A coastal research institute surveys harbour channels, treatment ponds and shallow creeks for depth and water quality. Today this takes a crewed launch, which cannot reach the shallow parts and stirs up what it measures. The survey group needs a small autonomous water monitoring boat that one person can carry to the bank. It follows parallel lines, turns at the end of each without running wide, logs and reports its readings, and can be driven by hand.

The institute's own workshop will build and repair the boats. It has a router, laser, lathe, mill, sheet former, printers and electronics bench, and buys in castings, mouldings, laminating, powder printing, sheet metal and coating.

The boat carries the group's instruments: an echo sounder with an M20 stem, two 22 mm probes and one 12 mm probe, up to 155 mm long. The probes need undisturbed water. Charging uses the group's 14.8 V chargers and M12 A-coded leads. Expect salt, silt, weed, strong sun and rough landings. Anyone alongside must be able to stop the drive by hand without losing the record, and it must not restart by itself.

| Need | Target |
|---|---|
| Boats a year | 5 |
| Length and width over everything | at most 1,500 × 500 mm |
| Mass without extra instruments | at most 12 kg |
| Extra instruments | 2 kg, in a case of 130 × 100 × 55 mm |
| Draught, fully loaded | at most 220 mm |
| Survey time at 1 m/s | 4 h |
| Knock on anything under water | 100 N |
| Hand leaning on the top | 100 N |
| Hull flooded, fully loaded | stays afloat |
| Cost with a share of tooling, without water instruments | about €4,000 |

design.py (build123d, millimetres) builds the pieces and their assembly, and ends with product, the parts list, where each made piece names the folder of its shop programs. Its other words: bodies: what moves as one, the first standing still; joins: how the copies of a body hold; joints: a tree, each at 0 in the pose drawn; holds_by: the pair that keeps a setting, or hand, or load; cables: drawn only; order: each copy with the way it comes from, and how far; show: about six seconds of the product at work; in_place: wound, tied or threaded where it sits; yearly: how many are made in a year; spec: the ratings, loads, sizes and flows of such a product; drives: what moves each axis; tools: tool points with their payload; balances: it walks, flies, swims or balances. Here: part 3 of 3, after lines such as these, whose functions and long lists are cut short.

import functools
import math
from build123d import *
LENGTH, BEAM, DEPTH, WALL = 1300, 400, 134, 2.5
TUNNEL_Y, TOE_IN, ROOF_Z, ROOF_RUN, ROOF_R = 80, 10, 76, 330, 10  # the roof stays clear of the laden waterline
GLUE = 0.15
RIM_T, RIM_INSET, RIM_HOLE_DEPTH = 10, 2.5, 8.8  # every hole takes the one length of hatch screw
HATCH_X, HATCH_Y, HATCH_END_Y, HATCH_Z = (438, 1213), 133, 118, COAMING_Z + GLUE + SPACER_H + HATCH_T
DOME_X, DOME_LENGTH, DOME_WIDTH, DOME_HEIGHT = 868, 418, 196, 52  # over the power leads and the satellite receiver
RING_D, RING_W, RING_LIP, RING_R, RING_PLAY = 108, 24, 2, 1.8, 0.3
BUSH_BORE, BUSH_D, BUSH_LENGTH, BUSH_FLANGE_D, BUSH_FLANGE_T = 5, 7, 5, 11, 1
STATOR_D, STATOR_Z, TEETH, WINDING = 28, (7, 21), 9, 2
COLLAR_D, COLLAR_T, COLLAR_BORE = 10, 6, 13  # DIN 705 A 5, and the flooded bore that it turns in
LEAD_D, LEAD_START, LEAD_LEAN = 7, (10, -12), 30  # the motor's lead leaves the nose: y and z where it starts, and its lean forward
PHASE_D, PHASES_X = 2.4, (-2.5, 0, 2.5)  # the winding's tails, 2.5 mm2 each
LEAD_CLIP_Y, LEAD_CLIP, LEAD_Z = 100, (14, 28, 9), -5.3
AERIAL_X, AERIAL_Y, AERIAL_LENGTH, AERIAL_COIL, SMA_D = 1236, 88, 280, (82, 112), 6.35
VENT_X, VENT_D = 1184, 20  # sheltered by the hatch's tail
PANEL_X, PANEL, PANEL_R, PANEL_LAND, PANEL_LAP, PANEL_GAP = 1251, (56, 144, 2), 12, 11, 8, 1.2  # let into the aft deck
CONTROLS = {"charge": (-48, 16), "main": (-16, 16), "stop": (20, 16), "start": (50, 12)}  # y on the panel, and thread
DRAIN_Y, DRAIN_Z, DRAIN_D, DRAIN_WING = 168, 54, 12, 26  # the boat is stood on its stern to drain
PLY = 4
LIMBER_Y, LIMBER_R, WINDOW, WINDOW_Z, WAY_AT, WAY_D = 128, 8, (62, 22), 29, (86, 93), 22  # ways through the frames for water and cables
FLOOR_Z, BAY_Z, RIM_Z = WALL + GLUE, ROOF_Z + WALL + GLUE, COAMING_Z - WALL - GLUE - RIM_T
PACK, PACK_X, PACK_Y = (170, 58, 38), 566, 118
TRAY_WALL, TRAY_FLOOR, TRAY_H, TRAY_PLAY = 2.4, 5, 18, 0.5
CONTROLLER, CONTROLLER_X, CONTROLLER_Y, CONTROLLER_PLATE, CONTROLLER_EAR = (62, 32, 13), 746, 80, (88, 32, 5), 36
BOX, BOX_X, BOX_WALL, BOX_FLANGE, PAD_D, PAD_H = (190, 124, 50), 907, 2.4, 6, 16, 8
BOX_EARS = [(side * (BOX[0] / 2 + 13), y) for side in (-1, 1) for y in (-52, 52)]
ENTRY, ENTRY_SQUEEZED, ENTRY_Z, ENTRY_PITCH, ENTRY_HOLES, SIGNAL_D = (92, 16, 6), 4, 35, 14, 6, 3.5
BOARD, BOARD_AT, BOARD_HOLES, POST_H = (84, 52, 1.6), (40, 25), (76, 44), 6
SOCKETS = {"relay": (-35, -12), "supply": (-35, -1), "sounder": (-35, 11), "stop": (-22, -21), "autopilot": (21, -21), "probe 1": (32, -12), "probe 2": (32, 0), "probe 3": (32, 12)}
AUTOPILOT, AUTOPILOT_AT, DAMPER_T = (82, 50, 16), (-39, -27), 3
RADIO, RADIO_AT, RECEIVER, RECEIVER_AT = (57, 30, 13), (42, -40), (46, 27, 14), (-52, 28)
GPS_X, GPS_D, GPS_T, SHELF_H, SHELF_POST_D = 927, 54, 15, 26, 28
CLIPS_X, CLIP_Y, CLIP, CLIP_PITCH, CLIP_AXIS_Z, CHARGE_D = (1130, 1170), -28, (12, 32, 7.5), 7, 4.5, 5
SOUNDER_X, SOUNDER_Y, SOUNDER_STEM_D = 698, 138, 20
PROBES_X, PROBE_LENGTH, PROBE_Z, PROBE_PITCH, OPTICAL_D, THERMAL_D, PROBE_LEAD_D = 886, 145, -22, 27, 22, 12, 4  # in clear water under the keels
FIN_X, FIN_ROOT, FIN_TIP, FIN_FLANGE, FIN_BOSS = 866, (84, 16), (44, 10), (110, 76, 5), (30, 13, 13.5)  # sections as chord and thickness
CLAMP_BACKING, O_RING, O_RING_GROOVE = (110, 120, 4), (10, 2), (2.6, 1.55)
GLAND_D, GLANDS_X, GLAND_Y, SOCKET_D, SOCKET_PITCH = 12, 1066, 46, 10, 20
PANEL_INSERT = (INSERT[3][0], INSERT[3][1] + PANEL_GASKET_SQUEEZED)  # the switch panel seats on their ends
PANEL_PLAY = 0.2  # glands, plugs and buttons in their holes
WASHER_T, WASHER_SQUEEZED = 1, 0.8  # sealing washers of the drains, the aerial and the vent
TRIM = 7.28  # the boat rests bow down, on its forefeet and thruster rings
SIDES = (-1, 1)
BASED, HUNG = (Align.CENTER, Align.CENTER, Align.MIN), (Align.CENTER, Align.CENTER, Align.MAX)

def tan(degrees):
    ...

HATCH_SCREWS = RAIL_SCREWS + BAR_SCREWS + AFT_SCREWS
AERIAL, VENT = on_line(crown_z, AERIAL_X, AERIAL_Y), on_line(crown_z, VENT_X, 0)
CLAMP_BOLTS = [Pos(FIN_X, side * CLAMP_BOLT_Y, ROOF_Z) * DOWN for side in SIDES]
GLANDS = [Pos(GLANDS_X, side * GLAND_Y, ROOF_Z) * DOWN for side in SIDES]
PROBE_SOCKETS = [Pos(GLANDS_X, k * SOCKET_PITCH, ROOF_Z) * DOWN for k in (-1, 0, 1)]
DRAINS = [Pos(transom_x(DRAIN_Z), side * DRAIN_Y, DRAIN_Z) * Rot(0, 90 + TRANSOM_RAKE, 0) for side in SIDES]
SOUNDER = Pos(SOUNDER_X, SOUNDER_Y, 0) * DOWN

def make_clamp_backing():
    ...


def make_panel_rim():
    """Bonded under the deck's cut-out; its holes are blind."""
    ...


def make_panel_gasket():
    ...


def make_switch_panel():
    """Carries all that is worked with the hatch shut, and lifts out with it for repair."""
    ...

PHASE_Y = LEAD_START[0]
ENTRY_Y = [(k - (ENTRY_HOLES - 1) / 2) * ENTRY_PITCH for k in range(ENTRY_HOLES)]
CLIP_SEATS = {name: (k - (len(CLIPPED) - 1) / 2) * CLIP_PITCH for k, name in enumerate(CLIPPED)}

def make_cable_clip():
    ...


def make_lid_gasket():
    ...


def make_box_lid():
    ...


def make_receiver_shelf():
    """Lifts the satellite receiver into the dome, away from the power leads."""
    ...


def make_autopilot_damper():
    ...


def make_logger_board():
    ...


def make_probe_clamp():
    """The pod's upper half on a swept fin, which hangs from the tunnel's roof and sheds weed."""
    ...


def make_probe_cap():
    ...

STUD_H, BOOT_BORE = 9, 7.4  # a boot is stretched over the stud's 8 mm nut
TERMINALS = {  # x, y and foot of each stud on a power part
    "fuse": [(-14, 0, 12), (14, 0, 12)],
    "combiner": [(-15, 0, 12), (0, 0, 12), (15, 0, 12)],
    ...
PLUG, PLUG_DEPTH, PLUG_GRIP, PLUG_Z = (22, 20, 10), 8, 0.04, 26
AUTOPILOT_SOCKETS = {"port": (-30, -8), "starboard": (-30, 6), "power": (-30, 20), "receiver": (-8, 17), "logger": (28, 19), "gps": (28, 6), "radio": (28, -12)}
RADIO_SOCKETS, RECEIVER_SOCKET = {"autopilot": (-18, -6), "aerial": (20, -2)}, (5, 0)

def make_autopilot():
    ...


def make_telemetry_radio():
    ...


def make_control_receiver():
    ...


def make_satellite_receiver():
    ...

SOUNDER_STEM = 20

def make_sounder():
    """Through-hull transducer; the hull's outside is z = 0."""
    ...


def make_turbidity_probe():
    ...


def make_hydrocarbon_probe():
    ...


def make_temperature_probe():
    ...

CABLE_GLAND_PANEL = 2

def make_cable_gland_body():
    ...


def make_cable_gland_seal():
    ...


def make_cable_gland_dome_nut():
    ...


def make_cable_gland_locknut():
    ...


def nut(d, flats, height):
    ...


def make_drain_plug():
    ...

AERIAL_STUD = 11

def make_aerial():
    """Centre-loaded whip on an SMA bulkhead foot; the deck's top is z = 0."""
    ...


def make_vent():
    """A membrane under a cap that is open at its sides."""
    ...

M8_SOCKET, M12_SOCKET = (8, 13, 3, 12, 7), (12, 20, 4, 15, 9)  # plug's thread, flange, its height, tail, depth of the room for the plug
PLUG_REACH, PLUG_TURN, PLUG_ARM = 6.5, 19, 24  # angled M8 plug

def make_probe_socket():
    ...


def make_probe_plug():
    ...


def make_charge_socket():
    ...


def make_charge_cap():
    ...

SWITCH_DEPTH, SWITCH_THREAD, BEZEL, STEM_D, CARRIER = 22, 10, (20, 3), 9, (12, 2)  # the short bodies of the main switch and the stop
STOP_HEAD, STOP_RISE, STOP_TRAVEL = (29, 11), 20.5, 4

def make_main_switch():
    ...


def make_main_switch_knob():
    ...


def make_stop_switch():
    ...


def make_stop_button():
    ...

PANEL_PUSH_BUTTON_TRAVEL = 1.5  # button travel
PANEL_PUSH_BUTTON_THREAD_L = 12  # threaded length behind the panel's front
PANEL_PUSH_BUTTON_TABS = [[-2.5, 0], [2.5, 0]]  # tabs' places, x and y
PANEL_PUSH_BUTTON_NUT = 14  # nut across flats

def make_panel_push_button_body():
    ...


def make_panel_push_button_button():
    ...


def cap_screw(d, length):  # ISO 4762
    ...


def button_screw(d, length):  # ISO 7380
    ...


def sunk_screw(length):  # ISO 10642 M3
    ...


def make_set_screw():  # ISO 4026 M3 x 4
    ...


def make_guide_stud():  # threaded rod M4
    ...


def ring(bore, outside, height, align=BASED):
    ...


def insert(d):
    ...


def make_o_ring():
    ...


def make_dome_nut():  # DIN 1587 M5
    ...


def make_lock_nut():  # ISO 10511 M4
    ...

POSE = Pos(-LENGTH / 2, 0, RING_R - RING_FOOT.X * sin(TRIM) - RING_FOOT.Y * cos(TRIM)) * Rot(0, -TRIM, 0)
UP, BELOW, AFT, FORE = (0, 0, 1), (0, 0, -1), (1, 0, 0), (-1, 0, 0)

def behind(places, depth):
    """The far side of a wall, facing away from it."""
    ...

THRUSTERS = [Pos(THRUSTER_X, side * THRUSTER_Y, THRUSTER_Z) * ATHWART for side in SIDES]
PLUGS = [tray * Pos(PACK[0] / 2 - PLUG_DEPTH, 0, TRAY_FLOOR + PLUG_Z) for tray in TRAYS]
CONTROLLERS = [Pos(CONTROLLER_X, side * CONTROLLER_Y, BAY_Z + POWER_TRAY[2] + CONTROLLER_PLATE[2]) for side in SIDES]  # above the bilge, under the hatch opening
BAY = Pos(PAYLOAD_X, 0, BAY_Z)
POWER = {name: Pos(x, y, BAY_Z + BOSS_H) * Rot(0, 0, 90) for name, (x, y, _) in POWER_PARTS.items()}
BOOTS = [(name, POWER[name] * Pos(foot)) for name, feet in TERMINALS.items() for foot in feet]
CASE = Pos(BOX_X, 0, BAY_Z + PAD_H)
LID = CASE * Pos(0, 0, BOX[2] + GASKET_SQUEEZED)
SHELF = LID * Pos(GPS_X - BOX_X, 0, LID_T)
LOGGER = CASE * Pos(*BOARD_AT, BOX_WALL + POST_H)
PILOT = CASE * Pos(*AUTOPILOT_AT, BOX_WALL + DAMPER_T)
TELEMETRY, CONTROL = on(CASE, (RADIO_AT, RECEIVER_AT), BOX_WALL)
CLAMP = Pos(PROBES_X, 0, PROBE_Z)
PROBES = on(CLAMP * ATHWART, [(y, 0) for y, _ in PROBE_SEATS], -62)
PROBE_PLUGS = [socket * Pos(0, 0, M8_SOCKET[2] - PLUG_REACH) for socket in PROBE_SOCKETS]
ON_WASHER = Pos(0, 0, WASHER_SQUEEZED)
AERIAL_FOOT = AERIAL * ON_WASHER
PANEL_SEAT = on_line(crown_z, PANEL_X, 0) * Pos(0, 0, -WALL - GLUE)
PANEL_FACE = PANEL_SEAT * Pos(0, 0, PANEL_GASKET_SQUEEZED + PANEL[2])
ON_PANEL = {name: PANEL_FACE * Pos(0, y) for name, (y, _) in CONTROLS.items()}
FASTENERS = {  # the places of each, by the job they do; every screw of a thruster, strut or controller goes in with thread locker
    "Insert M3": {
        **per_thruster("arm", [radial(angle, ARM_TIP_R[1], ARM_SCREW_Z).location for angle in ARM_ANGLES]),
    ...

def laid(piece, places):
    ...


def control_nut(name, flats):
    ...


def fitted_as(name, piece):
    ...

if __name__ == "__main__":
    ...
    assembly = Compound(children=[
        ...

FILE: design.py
        *laid(make_cable_clip(), [Pos(x, CLIP_Y, ROOF_Z + WALL) for x in CLIPS_X]),  # Cable clip
        POSE * CASE * Pos(0, 0, BOX[2]) * make_lid_gasket(),  # Lid gasket-1
        POSE * LID * make_box_lid(),  # Box lid-1
        POSE * SHELF * make_receiver_shelf(),  # Receiver shelf-1
        POSE * SHELF * Pos(0, 0, SHELF_H) * make_satellite_receiver(),  # Satellite receiver-1
        POSE * LOGGER * make_logger_board(),  # Logger board-1
        POSE * PILOT * Pos(0, 0, -DAMPER_T) * make_autopilot_damper(),  # Autopilot damper-1
        POSE * PILOT * make_autopilot(),  # Autopilot-1
        POSE * TELEMETRY * make_telemetry_radio(),  # Telemetry radio-1
        POSE * CONTROL * make_control_receiver(),  # Control receiver-1
        POSE * CLAMP * make_probe_clamp(),  # Probe clamp-1
        POSE * Pos(FIN_X, 0, BAY_Z) * make_clamp_backing(),  # Clamp backing-1
        *laid(make_o_ring(), [place * Pos(0, 0, O_RING_GROOVE[1] / 2) for place in CLAMP_BOLTS]),  # O-ring
        POSE * CLAMP * make_probe_cap(),  # Probe cap-1
        POSE * PROBES[0] * make_turbidity_probe(),  # Turbidity probe-1
        POSE * PROBES[1] * make_temperature_probe(),  # Temperature probe-1
        POSE * PROBES[2] * make_hydrocarbon_probe(),  # Hydrocarbon probe-1
        *laid(make_probe_socket(), PROBE_SOCKETS),  # Probe socket
        *laid(nut(SOCKET_D, 12, 2.5), behind(PROBE_SOCKETS, WALL)),  # Probe socket nut
        *laid(make_probe_plug(), PROBE_PLUGS),  # Probe plug
        POSE * SOUNDER * make_sounder(),  # Sounder-1
        *laid(nut(SOUNDER_STEM_D, 28, 8), behind([SOUNDER], WALL)),  # Sounder nut
        *laid(make_cable_gland_body(), GLANDS),  # Cable gland body
        *laid(make_cable_gland_seal(), GLANDS),  # Cable gland seal
        *laid(make_cable_gland_dome_nut(), GLANDS),  # Cable gland dome nut
        *laid(make_cable_gland_locknut(), [place * Pos(0, 0, CABLE_GLAND_PANEL - WALL) for place in GLANDS]),  # Cable gland locknut
        *laid(ring(DRAIN_D + PANEL_PLAY, 18, WASHER_T), DRAINS),  # Drain washer
        *laid(make_drain_plug(), [place * ON_WASHER for place in DRAINS]),  # Drain plug
        *laid(nut(DRAIN_D, 18, 5), behind(DRAINS, WALL + GLUE + PLY)),  # Drain nut
        POSE * AERIAL * ring(SMA_D + PANEL_PLAY, 12, WASHER_T),  # Aerial washer-1
        POSE * AERIAL_FOOT * make_aerial(),  # Aerial-1
        *laid(nut(SMA_D, 8, 2), behind([AERIAL], WALL)),  # Aerial nut
        POSE * VENT * ring(VENT_D + PANEL_PLAY, 24, WASHER_T),  # Vent washer-1
        POSE * VENT * ON_WASHER * make_vent(),  # Vent-1
        *laid(nut(VENT_D, 26, 6), behind([VENT], WALL)),  # Vent nut
        POSE * PANEL_SEAT * Pos(0, 0, -RIM_T) * make_panel_rim(),  # Panel rim-1
        POSE * PANEL_SEAT * make_panel_gasket(),  # Panel gasket-1
        POSE * PANEL_FACE * Pos(0, 0, -PANEL[2]) * make_switch_panel(),  # Switch panel-1
        POSE * ON_PANEL["charge"] * make_charge_socket(),  # Charge socket-1
        POSE * ON_PANEL["charge"] * Pos(0, 0, M12_SOCKET[2]) * make_charge_cap(),  # Charge cap-1
        *control_nut("charge", 19),  # Charge nut
        POSE * ON_PANEL["main"] * make_main_switch(),  # Main switch-1
        POSE * ON_PANEL["main"] * make_main_switch_knob(),  # Main switch knob-1
        *control_nut("main", 19),  # Main switch nut
        POSE * ON_PANEL["stop"] * make_stop_switch(),  # Stop switch-1
        POSE * ON_PANEL["stop"] * make_stop_button(),  # Stop button-1
        *control_nut("stop", 19),  # Stop nut
        POSE * ON_PANEL["start"] * make_panel_push_button_body(),  # Start switch-1
        POSE * ON_PANEL["start"] * make_panel_push_button_button(),  # Start button-1
        *control_nut("start", PANEL_PUSH_BUTTON_NUT),  # Start nut
        *fitted_as("Insert M3", insert(3)),  # Insert M3
        *fitted_as("Panel insert", ring(3, *PANEL_INSERT, HUNG)),  # Panel insert
        *fitted_as("Insert M4", insert(4)),  # Insert M4
        *fitted_as("Insert M5", insert(5)),  # Insert M5
        *fitted_as("Ring screw", sunk_screw(10)),  # Ring screw
        *fitted_as("Propeller screw", sunk_screw(8)),  # Propeller screw
        *fitted_as("Nose screw", cap_screw(3, 8)),  # Nose screw
        *fitted_as("Set screw", make_set_screw()),  # Set screw
        *fitted_as("Washer M5", ring(5.3, 10, 1)),  # Washer M5
        *fitted_as("Bolt M5", button_screw(5, 20)),  # Bolt M5
        *fitted_as("Dome nut", make_dome_nut()),  # Dome nut
        *fitted_as("Clamp bolt", button_screw(5, 16)),  # Clamp bolt
        *fitted_as("Cap screw", cap_screw(4, 12)),  # Cap screw
        *fitted_as("Screw M3", button_screw(3, 8)),  # Screw M3
        *fitted_as("Board screw", button_screw(3, 6)),  # Board screw
        *fitted_as("Box screw", button_screw(4, 10)),  # Box screw
        *fitted_as("Hatch screw", button_screw(4, 18)),  # Hatch screw
        *fitted_as("Guide stud", make_guide_stud()),  # Guide stud
        *fitted_as("Tail screw", button_screw(4, 12)),  # Tail screw
        *fitted_as("Tail nut", make_lock_nut()),  # Tail nut
    ])


# ---------------------------------------------------------------- product

def at(point):
    """A point of the boat, as it stands."""
    return [round(v, 3) for v in (POSE * Pos(Vector(point))).position]


def way(direction):
    return [round(v, 6) for v in Vector(direction).normalized().rotate(Axis.Y, -TRIM)]


def spot(place, x=0, y=0, z=0):
    return (place * Pos(x, y, z)).position


def copies(name, count=2, first=1):
    return [f"{name}-{k}" for k in range(first, first + count)]


def used(name, job):
    """The copies of a fastener that do one job."""
    jobs = list(FASTENERS[name])
    before = sum(len(FASTENERS[name][other]) for other in jobs[: jobs.index(job)])
    return copies(name, len(FASTENERS[name][job]), before + 1)


def put(names, direction=UP, travel=160):
    return {"put": [names] if isinstance(names, str) else names, "from": way(direction), "travel": travel}


def swing(name, *moves):
    """A piece that comes in by several moves, given from its place outward."""
    return {"put": [name], "path": [[round(v, 3) for v in Vector(move).rotate(Axis.Y, -TRIM)] for move in moves]}


def drive_in(name, job, travel=25):
    """Steps that bring fasteners in along their axes."""
    steps = {}
    for copy, place in zip(used(name, job), FASTENERS[name][job]):
        steps.setdefault(tuple(round(v, 6) for v in place.z_axis.direction), []).append(copy)
    return [put(names, direction, travel) for direction, names in steps.items()]


def group(name, first, *steps):
    return {"group": name, "steps": [{"put": [first]}, *steps]}


def thruster_steps(k):
    side, n = ("Port", "Starboard")[k], k + 1
    return [
        group(f"{side} rotor", f"Rotor plate-{n}", put(f"Shaft-{n}", FORE, 10), put(f"Shaft clip-{n}", (0, -1, 0), 8), put(f"Motor rotor-{n}", FORE, 45), put(f"{side} propeller-1", AFT, 35), *drive_in("Propeller screw", ("hub", k))),
        group(f"{side} duct", f"Duct-{n}", *drive_in("Insert M3", ("duct", k))),
        group(
            f"{side} thruster", f"Motor base-{n}", *drive_in("Insert M3", ("arm", k)), *drive_in("Insert M3", ("nose", k)),
            put(f"Motor stator-{n}", AFT, 25), {"put": [f"Splice potting-{n}"], "in_place": "poured"}, put(f"Bush-{2 * k + 1}", FORE, 30), put(f"Bush-{2 * k + 2}", AFT, 10),
            put(f"@{side} rotor", AFT, 45), put(f"Collar-{n}", FORE, 25), *drive_in("Set screw", ("collar", k)),
            put(f"Nose cone-{n}", FORE, 15), *drive_in("Nose screw", ("nose", k)),
            put(f"@{side} duct", AFT, 45), *drive_in("Ring screw", ("arm", k)),
        ),
        put(f"@{side} thruster", AFT, 80), *drive_in("Ring screw", ("ring", k)),
    ]


def cable(d, colour, *corners):
    """A lead along straight runs, each corner rounded to six diameters, or less where they are too short."""
    corners = [Vector(corner) for corner in corners]
    runs = [b - a for a, b in zip(corners, corners[1:])]
    legs = [0, *(tan(a.get_angle(b) / 2) for a, b in zip(runs, runs[1:])), 0]
    room = [0.98 * run.length / (legs[k] + legs[k + 1] or 1) for k, run in enumerate(runs)]
    through = [(corners[0], runs[0])]
    for k in range(1, len(runs)):
        leg = min(6 * d, room[k - 1], room[k]) * legs[k]
        through += [(corners[k] - runs[k - 1].normalized() * leg, runs[k - 1]), (corners[k] + runs[k].normalized() * leg, runs[k])]
    through.append((corners[-1], runs[-1]))
    kept = [through[k] for k in range(len(through) - 1) if k == 0 or (through[k][0] - through[k + 1][0]).length > 2 and (through[k][0] - corners[0]).length > 2] + through[-1:]
    return {"d": d, "finish": f"{colour} rubber", "through": [["boat", at(point), way(run)] for point, run in kept]}


def level(point, z):
    return Vector(point.X, point.Y, z)


def stud(name, k):
    x, y, z = TERMINALS[name][k]
    return spot(POWER[name], x, y, z + STUD_H)


ENTRY_LEVEL, CHANNEL_Y = BAY_Z + PAD_H + ENTRY_Z, 95


def into_box(end, hole, socket, outside=20):
    """From outside the box, through a hole of its fore (-1) or aft (1) seal, and down to a socket."""
    x, y = BOX_X + end * BOX[0] / 2, ENTRY_Y[hole]
    inside = [Vector(x - end * 7, y, ENTRY_LEVEL)] * (abs(socket.Y - y) > 0.1)
    return [Vector(x + end * outside, y, ENTRY_LEVEL), Vector(x + end * (ENTRY_SQUEEZED + 1), y, ENTRY_LEVEL), *inside, level(socket, ENTRY_LEVEL), socket]


def pilot(name):
    return spot(PILOT, *AUTOPILOT_SOCKETS[name], AUTOPILOT[2] + 1.5)


def logger(name):
    return spot(LOGGER, *SOCKETS[name], BOARD[2])


def radio(name):
    return spot(TELEMETRY, *RADIO_SOCKETS[name], RADIO[2] + 1.5)


def lead_over(d, colour, a, b, z, *by):
    """Up from one terminal, past some points (x, y) at one height, and down to another."""
    return cable(d, colour, a, level(a, z), *((x, y, z) for x, y in by), level(b, z), b)


def hull_cables(k):
    """Battery, controller and motor leads of one side."""
    side, thruster, controller = SIDES[k], THRUSTERS[k], CONTROLLERS[k]
    leads = []
    for colour, offset_y, x, z, by, end in (("red", 5, 684, 124, [(661, side * 88), (661, side * 40)], stud("combiner", 2 * k)), ("black", -5, 699, 130, [(699, 20)] * (1 - k), stud("bus", 2 * k))):
        start = spot(PLUGS[k], PLUG[0], offset_y)
        leads.append(cable(4, colour, start, (x, start.Y, start.Z), (x, start.Y, z), *((*point, z) for point in by), level(end, z), end))
    inlet = lambda y: spot(controller, 3.5 - CONTROLLER[0] / 2, y, CONTROLLER[2] - 1)
    leads.append(lead_over(4, "red", stud("block", 1 + k), inlet(-6), 126, *[(750, -15), (750, 62)] * k))
    leads.append(lead_over(4, "black", stud("bus", 1 + k), inlet(6), 124, *[(708, 45), (708, -50)] * (1 - k)))
    end, entry = spot(controller, CONTROLLER[0] / 2, -side * 9, 10), into_box(-1, k, pilot(("port", "starboard")[k]), 17)
    leads.append(cable(SIGNAL_D, "white", end, (entry[0].X, end.Y, end.Z), level(entry[0], end.Z), *entry))
    start, x, y, end = spot(thruster, 0, *LEAD_START), GLANDS_X, side * GLAND_Y, spot(controller, CONTROLLER[0] / 2, side * 2, 9)
    knee = start + Vector(-tan(LEAD_LEAN), 0, 1) * 38
    leads.append(cable(LEAD_D, "black", start, knee, (x, knee.Y - side * 15, LEAD_Z), (x, y, LEAD_Z), (x, y, 126), (1012, end.Y, 126), (955, end.Y, end.Z), end))
    for colour, x in zip(("green", "white", "blue"), PHASES_X):
        leads.append(cable(PHASE_D, colour, spot(thruster, x, PHASE_Y, STATOR_Z[0] - WINDING), spot(thruster, x, *LEAD_START)))
    return leads

def probe_cables(k):
    """From a probe to its plug under the roof, and from the socket to the logger."""
    start, plug, tail = spot(PROBES[k], z=PROBE_LENGTH), spot(PROBE_PLUGS[k], -PLUG_ARM, z=PLUG_TURN), spot(PROBE_SOCKETS[k], z=-M8_SOCKET[3] - 3)
    return [
        cable(PROBE_LEAD_D, "black", start, start + Vector(10, 0, 0), plug - Vector(10, 0, 0), plug),
        cable(SIGNAL_D, "black", tail, level(tail, ENTRY_LEVEL), *into_box(1, 3 + k, logger(f"probe {k + 1}"), 12)),
    ]


def through_clips(name):
    """Forward along the tunnel's roof in one seat of the clips."""
    return [(x, CLIP_Y + CLIP_SEATS[name], ROOF_Z + WALL + CLIP_AXIS_Z) for x in (CLIPS_X[1] + 20, CLIPS_X[0] - 22)]


def from_panel(name, r, depth):
    """Forward from the side of a control's terminals, and through the clips."""
    start = spot(ON_PANEL[name], -r, 0, -depth)
    return [start, start - Vector(16, 0, 0), *through_clips(name)]


def panel_cables():
    r, depth = CONTROLS["stop"][1] / 2 - 0.5, SWITCH_DEPTH - 3
    tap, coil = spot(POWER["combiner"], -10, -10, 17), spot(POWER["isolator"], -3, 0, 24)
    y, z = -WAY_AT[0] - 6, WAY_AT[1]
    switched = [*from_panel("main", r, depth), (1070, y, z - 4), (830, y, z - 4), (795, y, 135), level(coil, 135), coil]
    return [
        *(cable(1.2, colour, spot(ON_PANEL["start"], x, -1, -depth), spot(ON_PANEL["stop"], x, r - 0.5, -depth)) for colour, (x, _) in zip(("brown", "blue"), PANEL_PUSH_BUTTON_TABS)),
        cable(SIGNAL_D, "orange", *from_panel("stop", r, depth), (1080, -29, 100), (1052, -29, 103), *into_box(1, 2, logger("stop"), 22)),
        *(cable(1.2, colour, *(Vector(point) + Vector(0, side, 0) for point in switched)) for colour, side in zip(("red", "yellow"), SIDES)),
        cable(CHARGE_D, "black", *from_panel("charge", M12_SOCKET[0] / 3, M12_SOCKET[3] + 3), (1075, y - 4, z + 3), (960, y, z + 3), (860, y, z + 3), (815, y, 146), level(tap, 146), tap),
    ]


def signal_cables():
    coil, power, supply = spot(POWER["relay"], 0, -8, 30), spot(POWER["sensor"], -4, -8, 15), spot(POWER["sensor"], 4, -8, 15)
    sounder, gps, aerial = spot(SOUNDER, z=-SOUNDER_STEM), spot(SHELF, GPS_D / 2, 0, SHELF_H + 5), spot(AERIAL_FOOT, z=-AERIAL_STUD)
    grounds = [spot(POWER["sensor"], 0, -8, 15), spot(POWER["combiner"], -3, -10, 17), spot(POWER["isolator"], 4, 0, 24)]
    return [
        cable(SIGNAL_D, "grey", power, level(power, 146), (784, ENTRY_Y[2], 147), *into_box(-1, 2, pilot("power"))),
        cable(SIGNAL_D, "red", supply, level(supply, 146), (784, ENTRY_Y[4], 147), *into_box(-1, 4, logger("supply"))),
        cable(SIGNAL_D, "orange", coil, level(coil, 131), (779, ENTRY_Y[3], 131), *into_box(-1, 3, logger("relay"), 14)),
        cable(SIGNAL_D, "black", sounder, level(sounder, 32), (760, SOUNDER_Y, 32), (800, CHANNEL_Y, 32), (796, CHANNEL_Y, 126), *into_box(-1, 5, logger("sounder"))),
        cable(SIGNAL_D, "black", aerial, spot(AERIAL, z=-AERIAL_STUD - 14), (1208, 60, 83), (1205, 15, 83), *through_clips("aerial"), (1092, -22, ENTRY_LEVEL), *into_box(1, 0, radio("aerial"), 66)),
        cable(SIGNAL_D, "black", gps, gps + Vector(20, 0, 0), (1028, ENTRY_Y[1], 160), *into_box(1, 1, pilot("gps"), 26)),
        lead_over(2.5, "grey", pilot("receiver"), spot(CONTROL, *RECEIVER_SOCKET, RECEIVER[2] + 1.5), 130),
        lead_over(2.5, "grey", pilot("logger"), logger("autopilot"), 128),
        lead_over(2.5, "grey", pilot("radio"), radio("autopilot"), 128),
        *(lead_over(2, "black", stud("bus", 0), end, 118) for end in grounds),
    ]


def made(name, material, finish, **more):
    return {name: {"folder": name.lower().replace(" ", "_"), "material": material, "finish": finish, **more}}


def unit(name, what, material, finish, grams, *threads):
    return {name: {"bought": what, "material": material, "finish": finish, "grams": grams, **({"threads": list(threads)} if threads else {})}}


def standard(name, what, finish="stainless steel"):
    return {name: {"bought": what, "finish": finish, **({"material": "stainless steel 316"} if finish == "stainless steel" else {})}}


def thread(male, d, pitch, start, end):
    return {"male": male, "d": d, "pitch": pitch, "from": [0, 0, start], "to": [0, 0, end]}


def joined(how, names, other):
    others = [other] * len(names) if isinstance(other, str) else other
    return [[a, b, how] for a, b in zip(names, others)]


YELLOW, BLACK, GREY, BLUE = "#ffc400 paint", "black plastic", "grey plastic", "#3f8fe0 plastic"
MOTOR = "flooded frameless outrunner motor 2814, 470 KV, 14.8 V 25 A, potted stator and magnet ring"
SWITCH_UNIT = "rotary selector switch 16 mm, short body, 2 positions, maintained, 3 A, IP67"
STOP_UNIT = "emergency stop button 16 mm, short body, 29 mm head, twist release, 1 NC, 3 A, IP67"
START_UNIT = "sealed push button 12 mm, momentary, 1 NO, 2 A, IP67"
CHARGE_UNIT, SOCKET_UNIT = "sealed panel socket M12 A, 4 contacts, 4 A, IP67", "sealed panel socket M8 A, 3 contacts, 3 A, IP68"
GLAND_UNIT = "cable gland M12 x 1.5, cable 3.5 to 7 mm, nylon, IP68"
SHELL = "Lower shell-1"
POWER_COPIES = {"fuse": "Main fuse-1", "combiner": "Battery combiner-1", "bus": "Negative bus-1", "isolator": "Main relay-1", "sensor": "Current sensor-1", "relay": "Relay-1", "block": "Fuse block-1"}
SEAM = ["Port sheer strip-1", "Starboard sheer strip-1", "Breasthook-1", "Transom beam-1"]  # bonded to the deck first, they centre it in the shell
SPACERS = copies("Hatch spacer", len(HATCH_SCREWS))
TRANSOM_OUT, PANEL_OUT = DRAINS[0].z_axis.direction, PANEL_FACE.z_axis.direction

product = {
    "name": "Autonomous water monitoring catamaran",
    "yearly": 5,
    "pieces": {
        **made("Lower shell", "ASA", YELLOW),
        **made("Deck", "ASA", YELLOW),
        **made("Hatch", "ASA", YELLOW),
        **made("Port rail", "aluminium 6063-T6", YELLOW),
        **made("Starboard rail", "aluminium 6063-T6", YELLOW),
        **made("Cross bar", "aluminium 6063-T6", YELLOW),
        **made("Tail bar", "aluminium 6063-T6", YELLOW),
        **made("Switch panel", "aluminium 5052-H32", YELLOW),
        **made("Panel gasket", "foam", "black rubber"),  # closed-cell EPDM sponge
        **made("Panel rim", "ASA", "white plastic"),
        **made("Hatch seal", "foam", "black rubber"),  # closed-cell EPDM sponge
        **made("Hatch rim", "ASA", "white plastic"),
        **made("Port sheer strip", "plywood", "plywood"),
        **made("Starboard sheer strip", "plywood", "plywood"),
        **made("Bow bulkhead", "plywood", "plywood"),
        **made("Mid frame", "plywood", "plywood"),
        **made("Aft frame", "plywood", "plywood"),
        **made("Transom doubler", "plywood", "plywood"),
        **made("Transom beam", "plywood", "plywood"),
        **made("Breasthook", "PA12", GREY),
        **made("Side float", "foam", "#9cc7e8 plastic"),
        **made("Backing plate", "phenolic laminate", "#8a6a3a plastic"),
        **made("Strut", "PA12", YELLOW),
        **made("Duct", "PA12", BLACK),
        **made("Motor base", "PA12", BLACK),
        **made("Nose cone", "PA12", BLACK),
        **made("Port propeller", "PA12", BLUE),
        **made("Starboard propeller", "PA12", BLUE),
        **made("Rotor plate", "aluminium 6061-T6", "aluminium"),
        **made("Shaft", "stainless steel 316", "stainless steel"),
        **made("Nut keeper", "PA12", GREY),
        **made("Payload tray", "PA12", GREY),
        **made("Battery tray", "PA12", GREY),
        **made("Power tray", "PA12", GREY),
        **made("Box pad", "PETG", GREY),
        **made("Receiver shelf", "PA12", GREY),
        **made("Controller plate", "aluminium 5052-H32", "aluminium"),
        **made("Electronics box", "PA12", "light grey paint"),
        **made("Box lid", "acrylic", "clear"),
        **made("Lid gasket", "foam", "black rubber"),  # closed-cell EPDM sponge
        **made("Cable seal", "foam", "black rubber"),  # closed-cell EPDM sponge
        **made("Seal plate", "aluminium 5052-H32", "aluminium"),
        **made("Cable clip", "PA12", GREY),
        **made("Lead clip", "PA12", BLACK),
        **made("Autopilot damper", "foam", "dark grey plastic"),
        **made("Logger board", "FR4", "green plastic"),
        **made("Probe clamp", "PA12", BLACK),
        **made("Clamp backing", "phenolic laminate", "#8a6a3a plastic"),
        **made("Probe cap", "PA12", BLACK),
        **unit("Motor stator", MOTOR, "electrical steel", "copper", 48),
        **unit("Motor rotor", MOTOR, "stainless steel 430", "dark grey paint", 36),
        **unit("Bush", "flanged plain bush 5 x 7 x 5, flange 11, plastic, for running in water", "acetal (POM)", "dark grey plastic", 0.22),
        **unit("Collar", "shaft collar DIN 705 A 5 x 10 x 6, A4", "stainless steel 316", "stainless steel", 2.7, {"male": False, "d": 3, "pitch": 0.5, "from": [0, -COLLAR_D / 2, COLLAR_T / 2], "to": [0, -BUSH_BORE / 2, COLLAR_T / 2]}),
        **unit("Splice potting", "epoxy potting resin", "resin", BLACK, 5),
        **unit("Bow foam", "two-part polyurethane foaming resin, closed-cell, 64 kg/m3", "foam", "#e6d9a8 plastic", 375),
        **unit("Battery", "lithium-ion battery pack 14.8 V 10 Ah 30 A, hard case, with fuse, protection board, thermistor and XT90 socket", "ABS", "#2450a0 plastic", 850),
        **unit("Battery plug", "XT90 plug, keyed, 90 A", "PA6", "#e0b000 plastic", 8),
        **unit("Battery strap", "hook-and-loop cinch strap 16 x 300", "fabric", "black fabric", 5),
        **unit("Lifting loop", "sewn webbing loop 16 x 260", "fabric", "red fabric", 4),
        **unit("Payload strap", "hook-and-loop cinch strap 16 x 450", "fabric", "black fabric", 7),
        **unit("Battery combiner", "dual ideal-diode battery combiner 6 to 30 V, 2 x 40 A, with a 5 A fused charging tap on each input", "PA6", BLACK, 55),
        **unit("Terminal boot", "insulating boot for M5 stud", "rubber", "black rubber", 0.6),
        **unit("Main fuse", "MIDI fuse holder with fuse, 32 V 60 A", "PA6", BLACK, 30),
        **unit("Negative bus", "bus bar, three M5 studs, 100 A", "PA6", BLACK, 35),
        **unit("Main relay", "battery isolator relay 100 A, normally open, sealed, coil 12 to 18 V 2 W fed from its input by a 1 A fuse", "PA6", BLACK, 80),
        **unit("Current sensor", "power module 90 A: current and voltage sensor, 5.3 V 3 A regulator and 14.8 V tap fused at 4 A", "ABS", "dark grey plastic", 25),
        **unit("Relay", "power relay 70 A, normally open, sealed, with auxiliary contact, coil 12 to 18 V 2 W", "PA6", BLACK, 45),
        **unit("Fuse block", "blade fuse block, two ways, with two 32 V 30 A fuses", "PA6", BLACK, 50),
        **unit("Speed controller", "brushless speed controller 30 A, 7 to 26 V, reversing, sensorless, current-controlled, set to 25 A motor current and no regeneration, potted, with screw terminals", "aluminium 6061-T6", "#2450a0 paint", 45),
        **unit("Autopilot", "autopilot module with gyroscopes and PWM outputs, 5 V 2 W", "ABS", BLACK, 38),
        **unit("Telemetry radio", "telemetry radio module 915 MHz, 5 V 1 W", "ABS", "aluminium", 22),
        **unit("Control receiver", "radio control receiver 2.4 GHz, 5 V 0.3 W, built-in aerial", "ABS", BLACK, 17),
        **unit("Satellite receiver", "GNSS receiver with compass, 5 V 0.3 W", "ABS", BLACK, 32),
        **unit("Sounder", "through-hull echo sounder 200 kHz, 10 to 18 V 2 W, M20 stem", "PA6", BLACK, 40, thread(True, SOUNDER_STEM_D, 1.5, 0, -SOUNDER_STEM)),
        **unit("Sounder nut", "hull nut M20 x 1.5, nylon", "PA6", BLACK, 4, thread(False, SOUNDER_STEM_D, 1.5, 0, 8)),
        **unit("Turbidity probe", "submersible turbidity probe, 22 mm, 5 V 0.2 W", "stainless steel 316", "stainless steel", 150),
        **unit("Hydrocarbon probe", "submersible hydrocarbon fluorometer probe, 22 mm, 5 V 0.3 W", "stainless steel 316", "stainless steel", 160),
        **unit("Temperature probe", "submersible temperature probe, 12 mm, 5 V", "stainless steel 316", "stainless steel", 55),
        **unit("Cable gland body", GLAND_UNIT, "PA6", BLACK, 2, thread(True, GLAND_D, 1.5, 1, -7)),
        **unit("Cable gland seal", GLAND_UNIT, "rubber", "black rubber", 0.6),
        **unit("Cable gland dome nut", GLAND_UNIT, "PA6", BLACK, 1.3),
        **unit("Cable gland locknut", GLAND_UNIT, "PA6", BLACK, 1, thread(False, GLAND_D, 1.5, -2, -7)),
        **unit("Drain plug", "wing-head screw plug M12 x 1.5, wing 26, nylon", "PA6", "white plastic", 4, thread(True, DRAIN_D, 1.5, 0, -13)),
        **unit("Drain nut", "locknut M12 x 1.5, nylon", "PA6", BLACK, 1, thread(False, DRAIN_D, 1.5, 0, 5)),
        **unit("Drain washer", "sealing washer 12.2 x 18 x 1", "rubber EPDM", "black rubber", 0.15),
        **unit("Aerial washer", "sealing washer 6.5 x 12 x 1", "rubber EPDM", "black rubber", 0.1),
        **unit("Vent washer", "sealing washer 20.2 x 24 x 1", "rubber EPDM", "black rubber", 0.15),
        **unit("Vent", "membrane breather vent M20 x 1.5, IP68, 12 l/min at 7 kPa", "PA6", GREY, 6, thread(True, VENT_D, 1.5, 0, -12)),
        **unit("Vent nut", "locknut M20 x 1.5, nylon", "PA6", GREY, 2, thread(False, VENT_D, 1.5, 0, 6)),
        **unit("Hatch spacer", "round spacer 4.3 x 12 x 4, nylon", "PA6", "white plastic", 0.45),
        **unit("Aerial", "whip aerial 915 MHz with loading coil, sealed SMA bulkhead foot", "stainless steel 304", "stainless steel", 18, thread(True, SMA_D, 0.706, 0, -AERIAL_STUD)),
        **unit("Aerial nut", "SMA panel nut 1/4-36", "brass C360", "brass", 0.5, thread(False, SMA_D, 0.706, 0, 2)),
        **unit("Main switch", SWITCH_UNIT, "PA6", BLACK, 8, thread(True, CONTROLS["main"][1], 1, 0, -SWITCH_THREAD)),
        **unit("Main switch knob", SWITCH_UNIT, "PA6", BLACK, 3),
        **unit("Main switch nut", SWITCH_UNIT, "PA6", GREY, 0.5, thread(False, CONTROLS["main"][1], 1, 0, 3)),
        **unit("Stop switch", STOP_UNIT, "PA6", BLACK, 8, thread(True, CONTROLS["stop"][1], 1, 0, -SWITCH_THREAD)),
        **unit("Stop button", STOP_UNIT, "PA6", "red plastic", 6),
        **unit("Stop nut", STOP_UNIT, "PA6", GREY, 0.5, thread(False, CONTROLS["stop"][1], 1, 0, 3)),
        **unit("Start switch", START_UNIT, "stainless steel 304", "stainless steel", 5, thread(True, CONTROLS["start"][1], 0.75, 0, -PANEL_PUSH_BUTTON_THREAD_L)),
        **unit("Start button", START_UNIT, "stainless steel 304", "stainless steel", 0.8),
        **unit("Start nut", START_UNIT, "brass C360", "nickel", 1.1, thread(False, CONTROLS["start"][1], 0.75, 0, 3)),
        **unit("Charge socket", CHARGE_UNIT, "brass C360", "nickel", 21, thread(True, CONTROLS["charge"][1], 1.5, 0, -M12_SOCKET[3]), thread(False, M12_SOCKET[0], 1, M12_SOCKET[2], M12_SOCKET[2] - M12_SOCKET[4])),
        **unit("Charge nut", CHARGE_UNIT, "brass C360", "nickel", 2.8, thread(False, CONTROLS["charge"][1], 1.5, 0, 3)),
        **unit("Charge cap", "sealing cap for M12 socket, knurled, IP67", "PA6", BLACK, 3, thread(True, M12_SOCKET[0], 1, 0, -7)),
        **unit("Probe socket", SOCKET_UNIT, "brass C360", "nickel", 6.2, thread(True, SOCKET_D, 0.75, 0, -M8_SOCKET[3]), thread(False, M8_SOCKET[0], 1, M8_SOCKET[2], M8_SOCKET[2] - M8_SOCKET[4])),
        **unit("Probe socket nut", SOCKET_UNIT, "brass C360", "nickel", 1, thread(False, SOCKET_D, 0.75, 0, 2.5)),
        **unit("Probe plug", "sealed angled plug M8 A, 3 pins, 3 A, IP68", "PA6", BLACK, 6, thread(True, M8_SOCKET[0], 1, 0, PLUG_REACH)),
        **standard("Insert M3", "INSERT M3x4", "brass"),
        **standard("Panel insert", "INSERT M3x6", "brass"),
        **standard("Insert M4", "INSERT M4x6", "brass"),
        **standard("Insert M5", "INSERT M5x8", "brass"),
        **standard("Ring screw", "ISO10642 M3x10"),
        **standard("Propeller screw", "ISO10642 M3x8"),
        **standard("Nose screw", "ISO4762 M3x8"),
        **standard("Set screw", "ISO4026 M3x4"),
        **standard("Washer M5", "ISO7089 M5"),
        **standard("Bolt M5", "ISO7380 M5x20"),
        **standard("Dome nut", "DIN1587 M5"),
        **standard("Clamp bolt", "ISO7380 M5x16"),
        **standard("O-ring", "ORING 10x2", "black rubber"),
        **standard("Shaft clip", "DIN6799 3.2"),
        **standard("Cap screw", "ISO4762 M4x12"),
        **standard("Screw M3", "ISO7380 M3x8"),
        **standard("Board screw", "ISO7380 M3x6"),
        **standard("Box screw", "ISO7380 M4x10"),
        **standard("Hatch screw", "ISO7380 M4x18"),
        **standard("Guide stud", "ROD M4x30"),
        **standard("Tail screw", "ISO7380 M4x12"),
        **standard("Tail nut", "ISO10511 M4"),
    },
    "bodies": {
        "boat": [SHELL],
        **{f"{side.lower()} rotor": [f"{side} propeller-1", *(f"{name}-{k + 1}" for name in ("Motor rotor", "Rotor plate", "Shaft", "Shaft clip", "Collar", "Set screw")), *used("Propeller screw", ("hub", k))] for k, side in enumerate(("Port", "Starboard"))},
        "switch knob": ["Main switch knob-1"],
        "stop button": ["Stop button-1"],
        "start button": ["Start button-1"],
    },
    "joins": [
        *joined("glue", ["Deck-1", "Bow bulkhead-1", "Power tray-1", "Payload tray-1", "Clamp backing-1", "Bow foam-1", *SEAM, *copies("Box pad", 4)], SHELL),
        *joined("glue", [copy for name in ("Mid frame", "Aft frame", "Transom doubler", "Backing plate", "Battery tray", "Cable clip", "Lead clip") for copy in copies(name)], SHELL),
        *joined("glue", copies("Controller plate"), "Power tray-1"),
        *(join for k in (0, 1) for join in joined("glue", [f"Nut keeper-{k + 1}", *copies("Dome nut", 4, 4 * k + 1)], f"Backing plate-{k + 1}")),
        *joined("glue", [*SEAM, "Bow bulkhead-1", "Bow foam-1", "Hatch rim-1", "Panel rim-1", "Hatch seal-1"], "Deck-1"),
        *joined("glue", ["Deck-1"] * len(SPACERS), SPACERS),
        *joined("glue", copies("Mid frame") + copies("Aft frame"), "Hatch rim-1"),
        *joined("glue", [*copies("Strut"), "Sounder-1"], SHELL),  # held by their bolts and nut, and bedded in a sealant that can be cut
        *joined("glue", copies("Drain nut"), copies("Transom doubler")),  # so that the plugs unscrew from outside
        *joined("glue", copies("Side float") * 2, copies("Mid frame") + copies("Aft frame")),
        *joined("glue", copies("Motor stator") + copies("Splice potting"), copies("Motor base") * 2),
        *joined("glue", copies("Motor rotor") + copies("Shaft"), copies("Rotor plate") * 2),
        *joined("snap", copies("Shaft clip"), copies("Shaft")),
        ["Receiver shelf-1", "Box lid-1", "glue"],
        *joined("glue", ["Lid gasket-1", "Autopilot damper-1", *copies("Cable seal", 4)], "Electronics box-1"),  # self-adhesive sponge
        *joined("glue", ["Telemetry radio-1", "Control receiver-1", "Autopilot-1", "Satellite receiver-1"], ["Electronics box-1", "Electronics box-1", "Autopilot damper-1", "Receiver shelf-1"]),  # double-sided tape, which peels off
        *joined("press", copies("Battery plug"), copies("Battery")),  # held by its two sprung contacts, and pulled by hand
        *joined("press", copies("Terminal boot", len(BOOTS)), [POWER_COPIES[name] for name, _ in BOOTS]),
        *(join for k in (0, 1) for join in joined("press", copies("Bush", 2, 2 * k + 1), f"Motor base-{k + 1}")),  # sold oversize for an H7 bore, and shut in by collar and rotor plate
        # The inserts are knurled and melted in
        *(join for k in (0, 1) for join in joined("press", used("Insert M3", ("arm", k)) + used("Insert M3", ("nose", k)), f"Motor base-{k + 1}")),
        *(join for k in (0, 1) for join in joined("press", used("Insert M3", ("duct", k)), f"Duct-{k + 1}")),
        *joined("press", used("Insert M5", "fin") + used("Insert M4", "pod"), "Probe clamp-1"),
        *joined("press", used("Panel insert", "panel"), "Panel rim-1"),
        *joined("press", used("Insert M3", "power"), "Power tray-1"),
        *joined("press", used("Insert M3", "lid") + used("Insert M3", "entry") + used("Insert M3", "board"), "Electronics box-1"),
        *joined("press", used("Insert M4", "rim"), "Hatch rim-1"),
        *joined("press", used("Insert M4", "pad"), copies("Box pad", 4)),
        *joined("clamp", ["Turbidity probe-1", "Temperature probe-1", "Hydrocarbon probe-1"], "Probe cap-1"),
        *(join for k in (0, 1) for name in ("Battery", "Battery tray") for join in joined("tie", copies("Battery strap", 2, 2 * k + 1), f"{name}-{k + 1}")),  # cinched, and closed by hook and loop
        *joined("tie", copies("Payload strap"), "Payload tray-1"),
    ],
    "joints": [
        *({"name": f"{side} propeller", "type": "hinge", "on": "boat", "moves": f"{side} rotor", "at": at(spot(thruster, z=sum(STATOR_Z) / 2)), "axis": way(AFT)} for side, thruster in zip(("port", "starboard"), THRUSTERS)),
        {"name": "main switch", "type": "hinge", "on": "boat", "moves": "switch knob", "at": at(spot(ON_PANEL["main"])), "axis": way(-PANEL_OUT), "range": [0, 90], "holds_by": ["Main switch knob-1", "Main switch-1"]},
        {"name": "start", "type": "slide", "on": "boat", "moves": "start button", "at": at(spot(ON_PANEL["start"])), "axis": way(-PANEL_OUT), "range": [0, PANEL_PUSH_BUTTON_TRAVEL], "holds_by": ["Start button-1", "Start switch-1"]},
        {"name": "stop", "type": "slide", "on": "boat", "moves": "stop button", "at": at(spot(ON_PANEL["stop"])), "axis": way(-PANEL_OUT), "range": [0, STOP_TRAVEL], "holds_by": ["Stop button-1", "Stop switch-1"]},
    ],
    # Direct drive: 0.02 N m an ampere, 17 A for good and 25 A at the limit; 3500 rpm in water
    "drives": [{"joint": f"{side} propeller", "by": [f"Motor stator-{k + 1}", f"Motor rotor-{k + 1}"], "rated": 0.35, "peak": 0.5, "speed": 21000} for k, side in enumerate(("port", "starboard"))],
    "tools": [{"on": "Payload tray-1", "at": at(spot(BAY, z=TRAY_FLOOR)), "payload_kg": 2}],
    "balances": True,
    # 14.8 V, 60 A: two 10 Ah packs > XT90 plugs > ideal diodes, so that neither pack feeds the other or a loose plug > main fuse > main relay > current sensor; the return is the negative bus
    # Main switch: it lies in the main relay's coil circuit, and isolates all loads with the hatch shut
    # Charging, 2 x 3 A: deck socket > a pair of cores for each pack > the combiner's fused taps, on the packs' side of the diodes
    # 14.8 V drives, 2 x 25 A: current sensor > relay > 30 A fuses > 4 mm2 pairs > speed controllers > thin-walled 3 x 2.5 mm2 leads, 105 C > potted splices > motors
    # Each speed controller measures its motor's current and holds it to 25 A; it returns none to the bus, which the ideal diodes shut off from the packs
    # 5.3 V, 3 A: the current sensor's regulator > autopilot, which feeds both radios and the satellite receiver and commands both controllers
    # 14.8 V, 1 A: the current sensor's fused tap > logger board, which feeds the sounder and makes 5 V for the probes, each behind a resettable fuse, and 3.3 V for itself
    # Stop: own fuse > stop, normally closed > start, bridged by the relay's auxiliary contact > the relay's coil. No processor lies in this chain
    # The stop cuts both drives and leaves the logic on; they stay dead until it is twisted free and start is pressed, and the autopilot reads the coil and disarms
    "cables": [
        *hull_cables(0),
        *hull_cables(1),
        lead_over(5, "red", stud("combiner", 1), stud("fuse", 1), 136),
        lead_over(5, "red", stud("fuse", 0), stud("isolator", 0), 139),
        lead_over(5, "red", stud("isolator", 1), stud("sensor", 0), 130),
        lead_over(5, "red", stud("sensor", 1), stud("relay", 1), 139),
        lead_over(5, "red", stud("relay", 0), stud("block", 0), 139),
        *(lead for k in range(len(PROBES)) for lead in probe_cables(k)),
        *panel_cables(),
        *signal_cables(),
    ],
    "order": [
        {"put": [SHELL]},
        put([*copies("Backing plate"), *copies("Battery tray"), *copies("Cable clip"), "Clamp backing-1", "Power tray-1", "Payload tray-1", "Bow bulkhead-1", *copies("Mid frame"), *copies("Aft frame")]),
        put([*copies("Nut keeper"), *copies("Controller plate"), *copies("Side float")]), *drive_in("Dome nut", "strut"), *drive_in("Insert M3", "power"),
        *(swing(copy, TRANSOM_OUT * -15, (0, 0, 100)) for copy in copies("Transom doubler")),
        put(copies("Drain nut"), -TRANSOM_OUT, 12), put(copies("Drain washer"), TRANSOM_OUT, 25), put(copies("Drain plug"), TRANSOM_OUT, 25),
        put([copy for name in ("body", "seal", "dome nut") for copy in copies(f"Cable gland {name}")], BELOW, 80), put(["Sounder-1", *copies("Lead clip"), *copies("Probe socket", 3)], BELOW, 40),
        put(["Sounder nut-1", *copies("Cable gland locknut"), *copies("Probe socket nut", 3)]),
        group("rim", "Hatch rim-1", *drive_in("Insert M4", "rim")),
        group("panel rim", "Panel rim-1", *drive_in("Panel insert", "panel")),
        group(
            "deck", "Deck-1", put("@rim", BELOW, 80), put("@panel rim", -PANEL_OUT, 30), *(put(copy, BELOW, 70) for copy in SEAM),
            put(["Aerial washer-1", "Vent washer-1"], PANEL_OUT, 10), put(["Aerial-1", "Vent-1"], PANEL_OUT, 20), put(["Aerial nut-1", "Vent nut-1"], -PANEL_OUT, 15),
        ),
        put("@deck", UP, 90), {"put": ["Bow foam-1"], "in_place": "poured"},
        # All that follows is fitted, and can be changed, with the deck on
        put(copies("Strut"), BELOW, 30), *drive_in("Washer M5", "strut"), *drive_in("Bolt M5", "strut"), *thruster_steps(0), *thruster_steps(1),
        group("clamp", "Probe clamp-1", *drive_in("Insert M5", "fin"), *drive_in("Insert M4", "pod"), put(copies("O-ring"), UP, 10)), put("@clamp", BELOW, 80), *drive_in("Clamp bolt", "clamp"),
        put(["Turbidity probe-1", "Temperature probe-1", "Hydrocarbon probe-1"], BELOW, 50), put(["Probe cap-1", *copies("Probe plug", 3)], BELOW, 40), *drive_in("Cap screw", "cap"),
        group(
            "panel", "Switch panel-1", put("Charge socket-1", PANEL_OUT, 30),
            *(put(parts, PANEL_OUT, 30) for parts in (["Main switch-1", "Main switch knob-1"], ["Stop switch-1", "Stop button-1"], ["Start switch-1", "Start button-1"])),
            put(["Charge nut-1", "Main switch nut-1", "Stop nut-1", "Start nut-1"], -PANEL_OUT, 30), put("Charge cap-1", PANEL_OUT, 15),
        ),
        put("Panel gasket-1", PANEL_OUT, 30), put("@panel", PANEL_OUT, 40), *drive_in("Screw M3", "panel"),
        put([*POWER_COPIES.values(), *copies("Speed controller")], UP, 90), *drive_in("Screw M3", "power"), *drive_in("Screw M3", "controller"), put(copies("Terminal boot", len(BOOTS)), UP, 30),
        group("lid", "Box lid-1", put("Receiver shelf-1", UP, 20), put("Satellite receiver-1", UP, 20)),
        *(group(f"pad {k}", f"Box pad-{k}", put(copy, UP, 10)) for k, copy in enumerate(used("Insert M4", "pad"), 1)),
        group(
            "box", "Electronics box-1", *drive_in("Insert M3", "lid"), *drive_in("Insert M3", "entry"), *drive_in("Insert M3", "board", 55),
            put(["Logger board-1", "Autopilot damper-1", "Telemetry radio-1", "Control receiver-1"], UP, 55), *drive_in("Board screw", "board", 55), put("Autopilot-1", UP, 55), put("Lid gasket-1", UP, 30),
            *(put(name, end, 20) for k, end in enumerate((FORE, AFT)) for name in (*copies("Cable seal", 2, 2 * k + 1), f"Seal plate-{k + 1}")), *drive_in("Screw M3", "entry"),
            *(put(f"@pad {k + 1}", BELOW, 15) for k in range(len(BOX_EARS))), *drive_in("Box screw", "box", 60),  # the box holds its pads in place while their bond cures
        ),
        put("@box", UP, 90), put("@lid", UP, 30), *drive_in("Screw M3", "lid"),
        *(group(f"pack {k}", f"Battery-{k}", put(f"Lifting loop-{k}", FORE, 100)) for k in (1, 2)),
        *(swing(f"@pack {k + 1}", (0, 0, 82), (0, -side * PACK_Y, 0), (0, 0, 80)) for k, side in enumerate(SIDES)),
        {"put": [*copies("Battery strap", 4), *copies("Payload strap")], "in_place": "tied"},  # fed under their bars while the trays are empty, and closed now
        *(swing(f"Battery plug-{k + 1}", (12, 0, 0), (0, 0, 88), (0, -side * PACK_Y, 0), (0, 0, 60)) for k, side in enumerate(SIDES)),
        put(SPACERS, UP, 60), put("Hatch seal-1", UP, 60), *drive_in("Guide stud", "rim"),
        group("hatch", "Hatch-1", put("Tail bar-1", UP, 20), *drive_in("Tail screw", "tail"), *drive_in("Tail nut", "tail", 15)),
        put("@hatch", UP, 70), put(["Port rail-1", "Starboard rail-1", "Cross bar-1"], UP, 40), *(step for job in FASTENERS["Hatch screw"] for step in drive_in("Hatch screw", job)),
    ],
    "show": [
        {"move": {"main switch": 90}, "seconds": 0.4},
        {"move": {"start": PANEL_PUSH_BUTTON_TRAVEL}, "seconds": 0.2},
        {"move": {"start": 0}, "seconds": 0.2},
        {"move": {"port propeller": 1080, "starboard propeller": -1080}, "seconds": 1.8, "steady": True},
        {"move": {"port propeller": 1620, "starboard propeller": -540}, "seconds": 1.1, "steady": True},
        {"move": {"port propeller": 2700, "starboard propeller": -1620}, "seconds": 1.8, "steady": True},
        {"move": {"port propeller": 2340, "starboard propeller": -1260}, "seconds": 0.8},
        {"move": {"stop": STOP_TRAVEL}, "seconds": 0.3},
    ],
    "spec": {
        "size": [LENGTH, BEAM, None], "grams": 10000, "volts": 14.8, "run_hours": 4,
        "loads": [
            {"on": "Motor base-1", "newtons": 45, "way": way(FORE)},  # full thrust
            *({"on": "Strut-2", "newtons": 100, "way": way(push), "at": at(spot(THRUSTERS[1], y=-RING_D / 2, z=RING_W / 2))} for push in (AFT, (0, -1, 0))),  # a knock on a ring
            {"on": "Probe cap-1", "newtons": 100, "way": way(AFT)},
            {"on": "Hatch-1", "newtons": 100, "way": way(BELOW), "at": at((DOME_X, 0, HATCH_Z + DOME_HEIGHT))},  # a hand on the dome
        ],
    },
}
